Subject: Suspension insulator for our 24 kV lines

Hello,

We build and repair 24 kV, 50 Hz overhead lines. We need a suspension insulator with a clevis at the pole end and a tongue at the conductor end, to hang or dead-end one conductor. Our crews carry these up poles by the bagful, so each must weigh no more than 2 kg. We expect to take 100,000 a year and want to pay no more than €9 each, ex works.

It works in tension only. The specified mechanical load is 70 kN for one minute without breaking. Each unit must also take 35 kN, our highest lasting load, without yielding.

Couplings follow IEC 60471, size 16. At the pole the clevis must accept eye bolts of 16 mm round stock, and flat tongues 14 mm thick and 45 mm across, on a 16 mm pin that you supply. At the other end, our clamps bring their own 16 mm pin and need a tongue 14 mm thick with an 18 mm hole. Pin centre to eye centre may be 500 mm at most. Our crates allow 110 mm across the body.

The lines pass industrial towns with dust and fog, corrosivity class C3. We ask for at least 640 mm of creepage and 250 mm of air between live and earthed metal. It must withstand 65 kV wet and a 150 kV impulse, be tested to the IEC standard for its type, and last 30 years without maintenance.

A fitter in gloves, with only pliers, must be able to connect and release the pole end. The pin must not work loose in the wind, and the insulator must swing freely on it.

Regards,
Line materials purchasing

**Design reasoning**

**What has to hold, and what has to insulate**

Two demands pull against each other. The 70 kN has to cross at least 250 mm of insulation, and the whole thing may weigh only 2 kg. The lasting load is half of that, 35 kN, and there must be no yielding there.

Porcelain is the first candidate. At a working tensile strength of about 40 MPa, 70 kN needs 1,750 mm², a core 47 mm across. Over 310 mm, including what sits in the end caps, that core weighs 1.3 kg. Only 0.7 kg is left for the sheds and two steel fittings. A string of cap-and-pin discs fails sooner, since the usual 255 mm disc won't go into a 110 mm crate.

So I split the jobs. A glass-fibre rod carries the pull, rubber keeps the weather off it and provides the creepage, and a steel fitting grips each end.

**Getting 70 kN into a smooth rod**

The rod is pultruded glass in epoxy, 17 mm in diameter. At 70 kN it carries 70,000 / 227 mm² = 308 MPa, about a third of its short-time strength. Strength alone would allow less: a 14 mm rod would see 455 MPa. The ends decide. All the pull enters through the rod's skin, and a thread or cross hole would cut the fibres that carry it.

Glue could do it, but it adds a cure to 200,000 joints a year and has to hold a lasting load without creeping. I crimp instead. Eight jaws close a steel barrel onto the rod over 53 mm, leaving the bore 0.2 mm under the rod's diameter. The mean shear at 70 kN is 70,000 / (π × 17 × 53) = 25 MPa. I estimate 168 MPa of pressure on the rod, which with friction of 0.2 holds 95 kN. With 0.15 it holds only 71 kN, so pull tests must prove this joint.

The barrel is 28 mm outside and drilled 17.5 mm, so the rod slides in. It holds 64 mm of rod: 6 mm of unsqueezed tail, the 53 mm crimp and a 5 mm bell mouth. The bell opens to 20 mm, so the squeeze doesn't end at a sharp edge on the fibres. The drilled section is 375 mm², which gives 187 MPa at 70 kN. Both fittings share this barrel, so the same boring tools and one set of crimping jaws serve both.

**Length and sheds**

Each barrel's mouth sits 98 mm from its coupling hole. With 250 mm between the mouths I need 446 mm, so I set 450 mm between centres and get 254 mm from steel to steel.

The housing is silicone. EPDM is cheaper, but silicone keeps water in beads when it is dirty, and this line has dust and fog. Separate sheds pushed onto a sheath would leave joints for water and add handling. One injection round the crimped core leaves none. The sheath is 24 mm across, 3.5 mm of rubber over the rod.

Rubber also runs over the barrels, so bare metal is 308 mm apart. Each 99 mm shed adds about 68 mm of surface path, and the collars about 11 mm together. Six sheds give 308 + 408 + 11 = 727 mm. Shrinkage can take 2 mm off each shed's diameter, which leaves about 715 mm. Five such sheds would leave about 650 mm, too close to 640 for a moulded part. Five sheds of 108 mm use as much shed area as six of 99 mm (5 × 8,700 against 6 × 7,250 mm²) for about 25 mm less surface path, so I keep six.

Their pitch is 36 mm. The top slopes 6 degrees and faces the clevis, so rain runs off when the insulator hangs; the underside is flat.

**Keeping water off the glass**

Glass that is wet and stressed in a field can crack, so the seal at the barrel's mouth decides the life. The rubber fills the bell, wraps a rounded 29 mm bead and continues along the barrel: 13 mm under a 36 mm band, then 14 mm under a thin cuff. Water has to creep about 35 mm along bonded faces to reach the rod. For that the crimp must come before the moulding, and the jaws must stop short of the bead; they clear its ramp by 1 mm.

**The two steel ends**

Both are C45, drop-forged, normalised and hot-dip galvanised with the bore masked. At this volume forging dies pay, and the price rules out cutting the clevis from solid: its slot alone would turn about a quarter of a kilogram of steel into chips.

I forge the clevis with its ears on edge, so the dies form the slot. That costs 4 degrees of draft. The gap is 19 mm at the parting and widens towards the ears' edges. The slot's floor is 26 mm from the pin centre. A slack 45 mm tongue reaches 22.5 + 2 = 24.5 mm, and a 16 mm eye bolt also passes between pin and floor, where slack leaves at least 26 − 8 − 1 = 17 mm. The ears are 42 mm across and 10.5 mm thick at the parting, less 1 mm where one is spot-faced for the pin's head.

The tongue is forged flat, with the parting through its middle plane and 7 degrees of draft round the rim. Thickness and hole are given. I make the eye 45 mm across, which leaves about 355 mm² beside the hole and 197 MPa at 70 kN.

**A pin that pliers can release**

A bolt and nut need spanners. An ordinary split pin has to be bent open up the pole. I use a headed pin with a bought humpback split pin, whose hump springs out behind the clevis pin. It is 5.5 mm over the hump when free and 4.4 mm with its legs shut, and it passes a hole that measures 4.8 mm once galvanised. I estimate about 30 N to draw it.

The clevis pin's diameter is fixed at 16 mm. Shear is mild, 70,000 / (2 × 201) = 174 MPa. Bending is not. A round eye bolt loads the pin at mid-span, with 29 mm between the ears' centres. At 35 kN that is 35,000 × 29 / 4 = 254 N·m, or 631 MPa. This calls for 42CrMo4 at 32 HRC, which yields at about 850 MPa. The pin is cold-headed from wire, then cross-drilled, hardened, tempered and galvanised.

**Putting it together**

1. Push both fittings onto the rod until it bottoms, and set their holes parallel in a jig.
2. Crimp both barrels and pull each unit to 35 kN.
3. Clean and prime the rod and barrel ends, then mould the housing and trim it.
4. Fit the clevis pin, then the split pin.

**Check against the brief**

- 70 kN for a minute: to be tested. The crimp depends on friction, with almost nothing in hand at 0.15. Too much squeeze splits the rod, so the jaw pressure must be controlled. On an eye bolt the pin's surface will yield, though spread over its plastic section the bending is 743 MPa, so it should bend slightly and hold.
- 35 kN without yielding: not yet shown for the whole unit. The sections worked out above hold by calculation, with the pin worst at 631 of about 850 MPa. The clevis's crown, which bends between the ears and is only about 5 mm thick at the bore's tip, must be worked out before the dies are cut, and thickened if it would yield. The rod and both crimped fittings are pulled to this load before moulding; the pin, fitted later, is not, so samples of it need their own test.
- Couplings: met. 16 mm pin, 18 mm holes, 14 mm tongue, gap 19 mm at its narrowest.
- Length: met, 450 mm of the 500 allowed. Width: met, 99.8 mm over the mould line.
- Mass: met, 1.45 kg.
- Creepage: met, about 715 mm after shrinkage. Air: met, 254 mm between the barrels even if the rubber counts for nothing.
- 65 kV wet, 150 kV impulse and IEC 61109, the standard for composite insulators: to be tested.
- 30 years: to be tested. Zinc of 86 µm on the fittings, losing at most 2.1 µm a year in C3, lasts about 40 years. The bonded seal is the real limit, and a damaged unit is changed whole.
- Pliers only, free swing: met in layout; the drawing force, the handling in gloves and the hold in wind are to be tested. The split pin is the only lock, but it takes no line load.
- €9: not costed; quotes for the pieces and the moulding must settle it before release. Near-shape forgings, the shared barrel, crimping and the single moulding shot serve it.

design.py (build123d, millimetres) builds the pieces and their assembly, and ends with product, the parts list, where each made piece names the folder of its shop programs. Its other words: bodies: what moves as one, the first standing still; joins: how the copies of a body hold; joints: a tree, each at 0 in the pose drawn; after: joints that move first; holds_by: the pair that keeps a setting, or hand, or load; loose: taken away before the rest moves; flexible: thin and springy; stops: copies that meet at the end of a range; order: each copy with the way it comes from, and how far; show: about six seconds of the product at work; stands: false if it is held, hung or bolted down; mounted: what a wall, door or bench holds; set: formed after fitting; comes_out: pulls right out; bends: pressed aside as the other moves; in_place: wound, tied or threaded where it sits; carries: the load of its use; yearly: how many are made in a year; spec: the ratings, loads, sizes and flows of such a product; tools: tool points with their payload.

FILE: design.py
"""Composite suspension insulator with clevis and tongue, 24 kV, 70 kN."""
from math import radians, tan

from build123d import *


SPAN = 450  # pin centre to eye centre
HOLE_D = 18  # both couplings take the 16 mm pin of IEC 60471
KV, TENSION = 24, 70000  # rated voltage; specified mechanical load in N, twice the working load

# Barrel, alike on both fittings; places count from the coupling hole
BARREL_D = 28
MOUTH = 98
GRIP = 64  # rod in each barrel; its tail stays unsqueezed behind the crimp and keys it
SEAT = MOUTH - GRIP
BORE_D, BORE_POINT = 17.5, 140  # as drilled, before crimping
BELL_D, BELL_L = 20, 5  # the bell mouth leads the rod in, spares its fibres and fills with rubber
BEAD_D, BEAD_L, BEAD_RAMP, BEAD_R = 29, 3, 1, 2  # rounds the mouth and keys the rubber
JAWS, CRIMP_DEPTH, CRIMP_FROM = 8, 0.5, 40  # flats that the crimping jaws leave
CRIMP_TO = MOUTH - BELL_L

# Core rod: 308 MPa at the specified load, a third of its short-time strength
ROD_D, ROD_CHAMFER = 17, 1
ROD_L = SPAN - 2 * SEAT
SQUEEZE = 0.2  # on the diameter; the jaws close to a set pressure, proved by pull tests

# Clevis
EAR_D, CLEVIS_W, GAP = 42, 40, 19  # takes a tongue of IEC 60471 size 16
THROAT, THROAT_R = 26, 4  # pin centre to the slot's floor; clears a slack tongue or a 5/8 inch eye bolt
CROWN_H, CROWN_EDGE, CROWN_BACK, CROWN_R = 32, 32, 35, 7
WAIST_R, EAR_EDGE_R, CROWN_BLEND_R = 20, 2.5, 4
EAR_DRAFT, CHEEK_R = 4, 20  # the ears thin away from the parting
SPOT_D, SPOT_DEPTH, SPOT_SINK_D = 28, 1, 19.6  # flat seat for the pin's head, countersunk for its fillet

# Tongue
EYE_D, TONGUE_T, EYE_EDGE_R, EYE_MOUTH_R = 45, 14, 3, 2
NECK_W, NECK_R, NECK_BLEND_R = 24, 25, 6
SHOULDER, NOSE, NOSE_D = 35, 20, 12  # the barrel rounds off into the neck
EYE_DRAFT = 7

# Housing, about 730 mm of creepage; places count from its middle
SHEDS, SHED_PITCH, SHED_D = 6, 36, 99
SHED_RIM, SHED_CROWN, SHED_ROOT_R = 2.5, 0.7, 3  # the rim's thickness and how far it is rounded
SHED_SLOPE = 6  # of the top, which faces the clevis; the underside is flat
TRUNK_D = 24
BAND_D, BAND_FROM, BAND_TO, BAND_LEAD, BAND_R = 36, 123, 140, 3, 2  # seals the barrel's mouth
CUFF_D, CUFF_END_D, CUFF_TO = 30, 29, 154  # ends in a step of 0.5 in place of a feather edge
SEAM_W, SEAM_H, SEAM_ANGLE = 0.6, 0.4, 65  # the trimmed mould line, and its angle from the pin

# Clevis pin, IEC 60471 size 16; lengths count from under the head
PIN_D, PIN_L, PIN_CHAMFER = 16, 52, 0.8
HEAD_D, HEAD_H, HEAD_R, UNDER_HEAD_R = 25, 5.5, 1.5, 0.8
CROSS_D, CROSS_SINK_D, CROSS_AT = 5, 7, 45  # 4.8 once galvanised; both mouths are countersunk

# Humpback split pin: wire and eye as ISO 1234 size 4, with a locking hump in the long leg
COTTER_D, COTTER_SHORT, COTTER_LONG, COTTER_GAP = 3.7, 30, 37, 0.1
COTTER_EYE_D, COTTER_EYE_L, COTTER_BEVEL = 7, 8, 0.8
HUMP_FROM, HUMP_AT, HUMP_H = 16, 27, 2  # 5.5 over the hump when free, 4.4 with the legs shut

BORE_SLOPE = tan(radians(90 - BORE_POINT / 2))
BORE_TIP = SEAT - (ROD_D / 2 - ROD_CHAMFER) * BORE_SLOPE
AXIS_Z = SHED_D / 2
PIN_X, PIN_Y = -SPAN / 2, CLEVIS_W / 2 - SPOT_DEPTH
COTTER_Y = PIN_Y - CROSS_AT
PIN_OUT, COTTER_OUT = PIN_L + 5, COTTER_LONG + 2
CLEVIS_END = Location((PIN_X, 0, 0))
TONGUE_END = Location((SPAN / 2, 0, 0), (0, 0, 180))
IN_MOULD = Rot(X=-SEAM_ANGLE)  # how the crimped core lies in the housing


def barrel(start):
    """The solid barrel along +x, with the bead at its mouth."""
    with BuildPart() as part:
        with BuildSketch() as half:
            Polygon((start, 0), (MOUTH, 0), (MOUTH, BEAD_D / 2), (MOUTH - BEAD_L, BEAD_D / 2),
                    (MOUTH - BEAD_L - BEAD_RAMP, BARREL_D / 2), (start, BARREL_D / 2), align=None)
            fillet(half.vertices().group_by(Axis.X)[-1].sort_by(Axis.Y)[-1], BEAD_R)
        revolve(axis=Axis.X)
    return part.part


def jaw_marks():
    """What the straight crimping jaws press in."""
    with BuildPart() as marks:
        with BuildSketch(Plane.YZ.offset(CRIMP_FROM)):
            Circle(BEAD_D / 2)
            RegularPolygon(BARREL_D / 2 - CRIMP_DEPTH, JAWS, major_radius=False, rotation=180 / JAWS, mode=Mode.SUBTRACT)
        extrude(amount=CRIMP_TO - CRIMP_FROM)
    return marks.part


def bore(crimped):
    """The blind bore with its bell mouth. The rod seats in its cone; the wall closes only under the jaws."""
    drilled = BORE_D / 2
    wall = (ROD_D - SQUEEZE) / 2 if crimped else drilled
    with BuildPart() as part:
        with BuildSketch():
            Polygon((BORE_TIP, 0), (MOUTH, 0), (MOUTH, BELL_D / 2), (CRIMP_TO, wall), (CRIMP_FROM, wall),
                    (BORE_TIP + drilled * BORE_SLOPE, drilled), align=None)
        revolve(axis=Axis.X)
    return part.part


def clevis_body():
    """Two round ears on an arched crown, blended into the barrel; the dies part on z = 0."""
    h = CROWN_H / 2
    with BuildPart() as body:
        with BuildSketch(Plane.YZ) as end:
            Trapezoid(CLEVIS_W, EAR_D, 90 - EAR_DRAFT, align=(Align.CENTER, Align.MIN))
            mirror(about=Plane.XZ)
            fillet(end.vertices().group_by(Axis.Y)[1], CHEEK_R)
        extrude(amount=EAR_D, both=True)
        with BuildSketch(Plane.XZ) as side:
            with BuildLine():
                Polyline((CROWN_EDGE, h), (0, h), (0, -h), (CROWN_EDGE, -h))
                ThreePointArc((CROWN_EDGE, -h), (CROWN_BACK, 0), (CROWN_EDGE, h))
            make_face()
            Circle(EAR_D / 2)
            fillet(side.vertices().filter_by_position(Axis.X, 0, EAR_D / 2), WAIST_R)
        extrude(amount=CLEVIS_W, both=True, mode=Mode.INTERSECT)
        fillet(body.edges().group_by(Axis.X)[-1], CROWN_R)
        split(bisect_by=Plane.XY)
        with BuildSketch():  # the slot
            with Locations((THROAT, 0)):
                RectangleRounded(2 * EAR_D, GAP, THROAT_R, align=(Align.MAX, Align.CENTER))
        extrude(amount=EAR_D, taper=-EAR_DRAFT, mode=Mode.SUBTRACT)
        fillet(body.edges().filter_by_position(Axis.X, -EAR_D, 0).sort_by(Axis.Z)[-4:], EAR_EDGE_R)
        mirror(about=Plane.XY)
        add(barrel(THROAT + THROAT_R))
        fillet(body.edges(Select.NEW), CROWN_BLEND_R)
    return body.part


def make_clevis(crimped=True):
    with BuildPart() as clevis:
        add(clevis_body())
        with Locations(Plane.ZX.offset(CLEVIS_W / 2)):
            CounterBoreHole(HOLE_D / 2, SPOT_D / 2, SPOT_DEPTH)
        with Locations(Plane.ZX.offset(PIN_Y)):
            CounterSinkHole(HOLE_D / 2, SPOT_SINK_D / 2, counter_sink_angle=90)
        add(bore(crimped), mode=Mode.SUBTRACT)
        if crimped:
            add(jaw_marks(), mode=Mode.SUBTRACT)
    return clevis.part


def tongue_body():
    """A flat eye with a drafted, rounded rim, whose neck blends into the barrel."""
    with BuildPart() as body:
        with BuildSketch(Plane.XZ) as side:
            Circle(EYE_D / 2)
            Rectangle(SHOULDER, NECK_W, align=(Align.MIN, Align.CENTER))
            fillet(side.vertices().filter_by_position(Axis.X, 0, EYE_D / 2), NECK_R)
        extrude(amount=TONGUE_T / 2)
        draft(body.faces().sort_by(Axis.Y)[1:-1], Plane.XZ, EYE_DRAFT)
        fillet(body.faces().sort_by(Axis.Y)[0].edges().sort_by(Axis.X)[:-1], EYE_EDGE_R)
        mirror(about=Plane.XZ)
        with BuildSketch():
            with BuildLine():
                Polyline((NOSE, NOSE_D / 2), (NOSE, 0), (CRIMP_FROM, 0), (CRIMP_FROM, BARREL_D / 2), (SHOULDER, BARREL_D / 2))
                TangentArc((SHOULDER, BARREL_D / 2), (NOSE, NOSE_D / 2), tangent=(-1, 0))
            make_face()
        revolve(axis=Axis.X)
        fillet(body.edges(Select.NEW), NECK_BLEND_R)
        add(barrel(CRIMP_FROM))
        with Locations(Plane.XZ):
            Hole(HOLE_D / 2)
        fillet(body.edges(Select.NEW).filter_by(GeomType.CIRCLE), EYE_MOUTH_R)
    return body.part


def make_tongue(crimped=True):
    with BuildPart() as tongue:
        add(tongue_body())
        add(bore(crimped), mode=Mode.SUBTRACT)
        if crimped:
            add(jaw_marks(), mode=Mode.SUBTRACT)
    return tongue.part


def make_core_rod():
    with BuildPart() as rod:
        with BuildSketch(Plane.YZ):
            Circle(ROD_D / 2)
        extrude(amount=ROD_L / 2, both=True)
        chamfer(rod.edges().filter_by(GeomType.CIRCLE), ROD_CHAMFER)
    return rod.part


def crimped_core():
    """The rod in both barrels, as it lies in the mould."""
    sleeve = barrel(CRIMP_FROM) - jaw_marks() - bore(crimped=True)
    with BuildPart() as core:
        with Locations(IN_MOULD * CLEVIS_END, IN_MOULD * TONGUE_END):
            add(sleeve)
        add(make_core_rod())
    return core.part


def make_housing():
    """Sheath, sheds and collars in one shot; the mould parts on z = 0."""
    trunk, rim = TRUNK_D / 2, SHED_D / 2 - SHED_CROWN
    top = SHED_RIM / 2 + (rim - trunk) * tan(radians(SHED_SLOPE))
    with BuildSketch() as shed:
        with BuildLine():
            sides = Polyline((-SHED_RIM / 2, rim), (-top, trunk), (SHED_RIM / 2, trunk), (SHED_RIM / 2, rim))
            ThreePointArc(sides @ 1, (0, SHED_D / 2), sides @ 0)
        make_face()
    with BuildPart() as housing:
        with BuildSketch() as half:
            Polygon((0, 0), (CUFF_TO, 0), (CUFF_TO, CUFF_END_D / 2), (BAND_TO, CUFF_D / 2), (BAND_TO, BAND_D / 2),
                    (BAND_FROM + BAND_LEAD, BAND_D / 2), (BAND_FROM, trunk), (0, trunk), align=None)
            fillet(half.vertices().group_by(Axis.Y)[-1], BAND_R)
            mirror(about=Plane.YZ)
            with GridLocations(SHED_PITCH, 0, SHEDS, 1):
                add(shed.sketch)
            fillet(half.vertices().group_by(Axis.Y)[1], SHED_ROOT_R)
        revolve(axis=Axis.X)
        with BuildSketch():  # mould line
            offset(half.sketch, SEAM_H)
            Rectangle(2 * BAND_FROM, 2 * SHED_D, mode=Mode.INTERSECT)
            mirror(about=Plane.XZ)
        extrude(amount=SEAM_W / 2, both=True)
        add(crimped_core(), mode=Mode.SUBTRACT)
    return housing.part


def pin_profile():
    with BuildSketch(Plane.XZ) as half:
        Polygon((0, -PIN_L), (PIN_D / 2 - PIN_CHAMFER, -PIN_L), (PIN_D / 2, PIN_CHAMFER - PIN_L),
                (PIN_D / 2, 0), (HEAD_D / 2, 0), (HEAD_D / 2, HEAD_H), (0, HEAD_H), align=None)
        fillet(half.vertices().group_by(Axis.Y)[-1].sort_by(Axis.X)[-1], HEAD_R)
        fillet(half.vertices().group_by(Axis.Y)[2], UNDER_HEAD_R)
    return half.sketch


def make_clevis_pin():
    with BuildPart() as pin:
        revolve(pin_profile())
        with Locations(*(Plane((side * PIN_D / 2, 0, -CROSS_AT), z_dir=(side, 0, 0)) for side in (1, -1))):
            CounterSinkHole(CROSS_D / 2, CROSS_SINK_D / 2, counter_sink_angle=90)
    return pin.part


def make_split_pin():
    """Half-round wire folded to an eye; the legs run along -x, and the hump springs out behind the pin."""
    g, r = COTTER_GAP / 2, (COTTER_EYE_D - COTTER_D) / 2
    x, z, _ = Vector(COTTER_EYE_L - COTTER_EYE_D / 2, 0) + Vector(r, 0).rotate(Axis.Z, 135)
    with BuildPart() as pin:
        with BuildLine(Plane.XZ):
            Line((-COTTER_SHORT, -g), (0, -g))
            foot = TangentArc((0, -g), (x, -z), tangent=(1, 0))
            eye = TangentArc((x, -z), (x, z), tangent=foot % 1)
            TangentArc((x, z), (0, g), tangent=eye % 1)
            FilletPolyline((0, g), (-HUMP_FROM, g), (-HUMP_AT, HUMP_H), (-COTTER_LONG, g), radius=2 * COTTER_D)
        with BuildSketch(Plane.YZ.offset(-COTTER_SHORT)):
            Circle(COTTER_D / 2)
            split(bisect_by=Plane.XZ.offset(g))
        sweep()
        tips = pin.faces().filter_by(GeomType.PLANE).filter_by(lambda face: len(face.edges()) == 2)
        chamfer(tips.edges().filter_by(GeomType.LINE, reverse=True), COTTER_BEVEL)
    return pin.part


if __name__ == "__main__":
    LYING = Location((0, 0, AXIS_Z))
    assembly = Compound(children=[
        LYING * make_core_rod(),  # Core rod-1
        LYING * CLEVIS_END * make_clevis(),  # Clevis-1
        LYING * TONGUE_END * make_tongue(),  # Tongue-1
        LYING * IN_MOULD.inverse() * make_housing(),  # Housing-1
        Location((PIN_X, PIN_Y, AXIS_Z), (-90, 0, 0)) * make_clevis_pin(),  # Clevis pin-1
        Location((PIN_X + PIN_D / 2, COTTER_Y, AXIS_Z)) * make_split_pin(),  # Split pin-1
    ])

product = {
    "name": "Composite suspension insulator, 24 kV, 70 kN",
    "yearly": 100000,
    "pieces": {
        "Core rod": {"folder": "core_rod", "material": "pultruded GRP", "finish": "#c5cf9c plastic"},
        "Clevis": {"folder": "clevis", "material": "steel C45", "finish": "zinc steel", "set": True},
        "Tongue": {"folder": "tongue", "material": "steel C45", "finish": "zinc steel", "set": True},
        "Housing": {"folder": "housing", "material": "silicone HTV", "finish": "#7d7e80 rubber"},
        "Clevis pin": {"folder": "clevis_pin", "material": "alloy steel 42CrMo4", "finish": "#8b8c8e zinc steel"},
        "Split pin": {"bought": "humpback split pin 4 x 30, bevel point, stainless spring wire",
                      "material": "stainless spring steel 301", "finish": "stainless steel", "grams": 3.5, "flexible": True},
    },
    "bodies": {"insulator": ["Core rod-1", "Clevis-1", "Tongue-1", "Housing-1"],
               "pin": ["Clevis pin-1"], "cotter": ["Split pin-1"]},
    "joins": [["Clevis-1", "Core rod-1", "crimp"], ["Tongue-1", "Core rod-1", "crimp"],
              ["Housing-1", "Core rod-1", "overmould"], ["Housing-1", "Clevis-1", "overmould"],
              ["Housing-1", "Tongue-1", "overmould"]],
    "joints": [
        # The pin also turns with the split pin in, and the insulator swings on it; only the slide waits
        {"name": "pin", "type": "turn-slide", "on": "insulator", "moves": "pin", "at": [PIN_X, 0, AXIS_Z],
         "axis": [0, 1, 0], "range": [0, PIN_OUT], "after": {"cotter": COTTER_OUT}, "comes_out": True},
        # The split pin rides in the clevis pin, locked by its hump, until pliers draw it and lay it aside
        {"name": "cotter", "type": "slide", "on": "insulator", "moves": "cotter", "at": [PIN_X, COTTER_Y, AXIS_Z],
         "axis": [1, 0, 0], "range": [0, COTTER_OUT], "loose": True, "holds_by": ["Split pin-1", "Clevis pin-1"]},
    ],
    "stops": [{"joint": "pin.slide", "at": 0, "between": ["Clevis pin-1", "Clevis-1"]}],
    "bends": [["Split pin-1", "Clevis pin-1"]],
    "order": [
        {"put": ["Core rod-1"]},
        {"put": ["Clevis-1"], "from": [-1, 0, 0], "travel": GRIP + 5},
        {"put": ["Tongue-1"], "from": [1, 0, 0], "travel": GRIP + 5},
        {"put": ["Housing-1"], "in_place": "poured"},  # injection-moulded round the crimped core
        {"put": ["Clevis pin-1"], "from": [0, 1, 0], "travel": PIN_OUT},
        {"put": ["Split pin-1"], "from": [1, 0, 0], "travel": COTTER_OUT},
    ],
    "show": [{"move": {"cotter": COTTER_OUT}, "seconds": 1.5}, {"move": {"pin.slide": PIN_OUT}, "seconds": 1.5},
             {"move": {"pin.slide": 0}, "seconds": 1.5}, {"move": {"cotter": 0}, "seconds": 1.5}],
    "stands": False,  # it hangs by its pin from the pole's eye bolt
    "mounted": ["Clevis pin-1"],
    "carries": [{"on": ["Tongue-1"], "newtons": TENSION, "way": [1, 0, 0]}],  # borne for a minute; half of it lasts
    "spec": {
        "mates": [["Clevis-1", "IEC 60471 clevis 16"], ["Tongue-1", "IEC 60471 tongue 16"]],
        "swap": {"pull": [0, 1, 0], "grip": "Clevis pin-1", "release": "cotter", "live": False, "tools": True},
        "volts": KV * 1000, "hz": 50, "bil_kv": 150, "grams": 1450,
        "size": [SPAN + EYE_D / 2 + COTTER_LONG - PIN_D / 2, SHED_D, SHED_D],
        "loads": [{"on": "Tongue-1", "newtons": TENSION, "way": [1, 0, 0], "at": [(SPAN + HOLE_D) / 2, 0, AXIS_Z]}],
    },
}
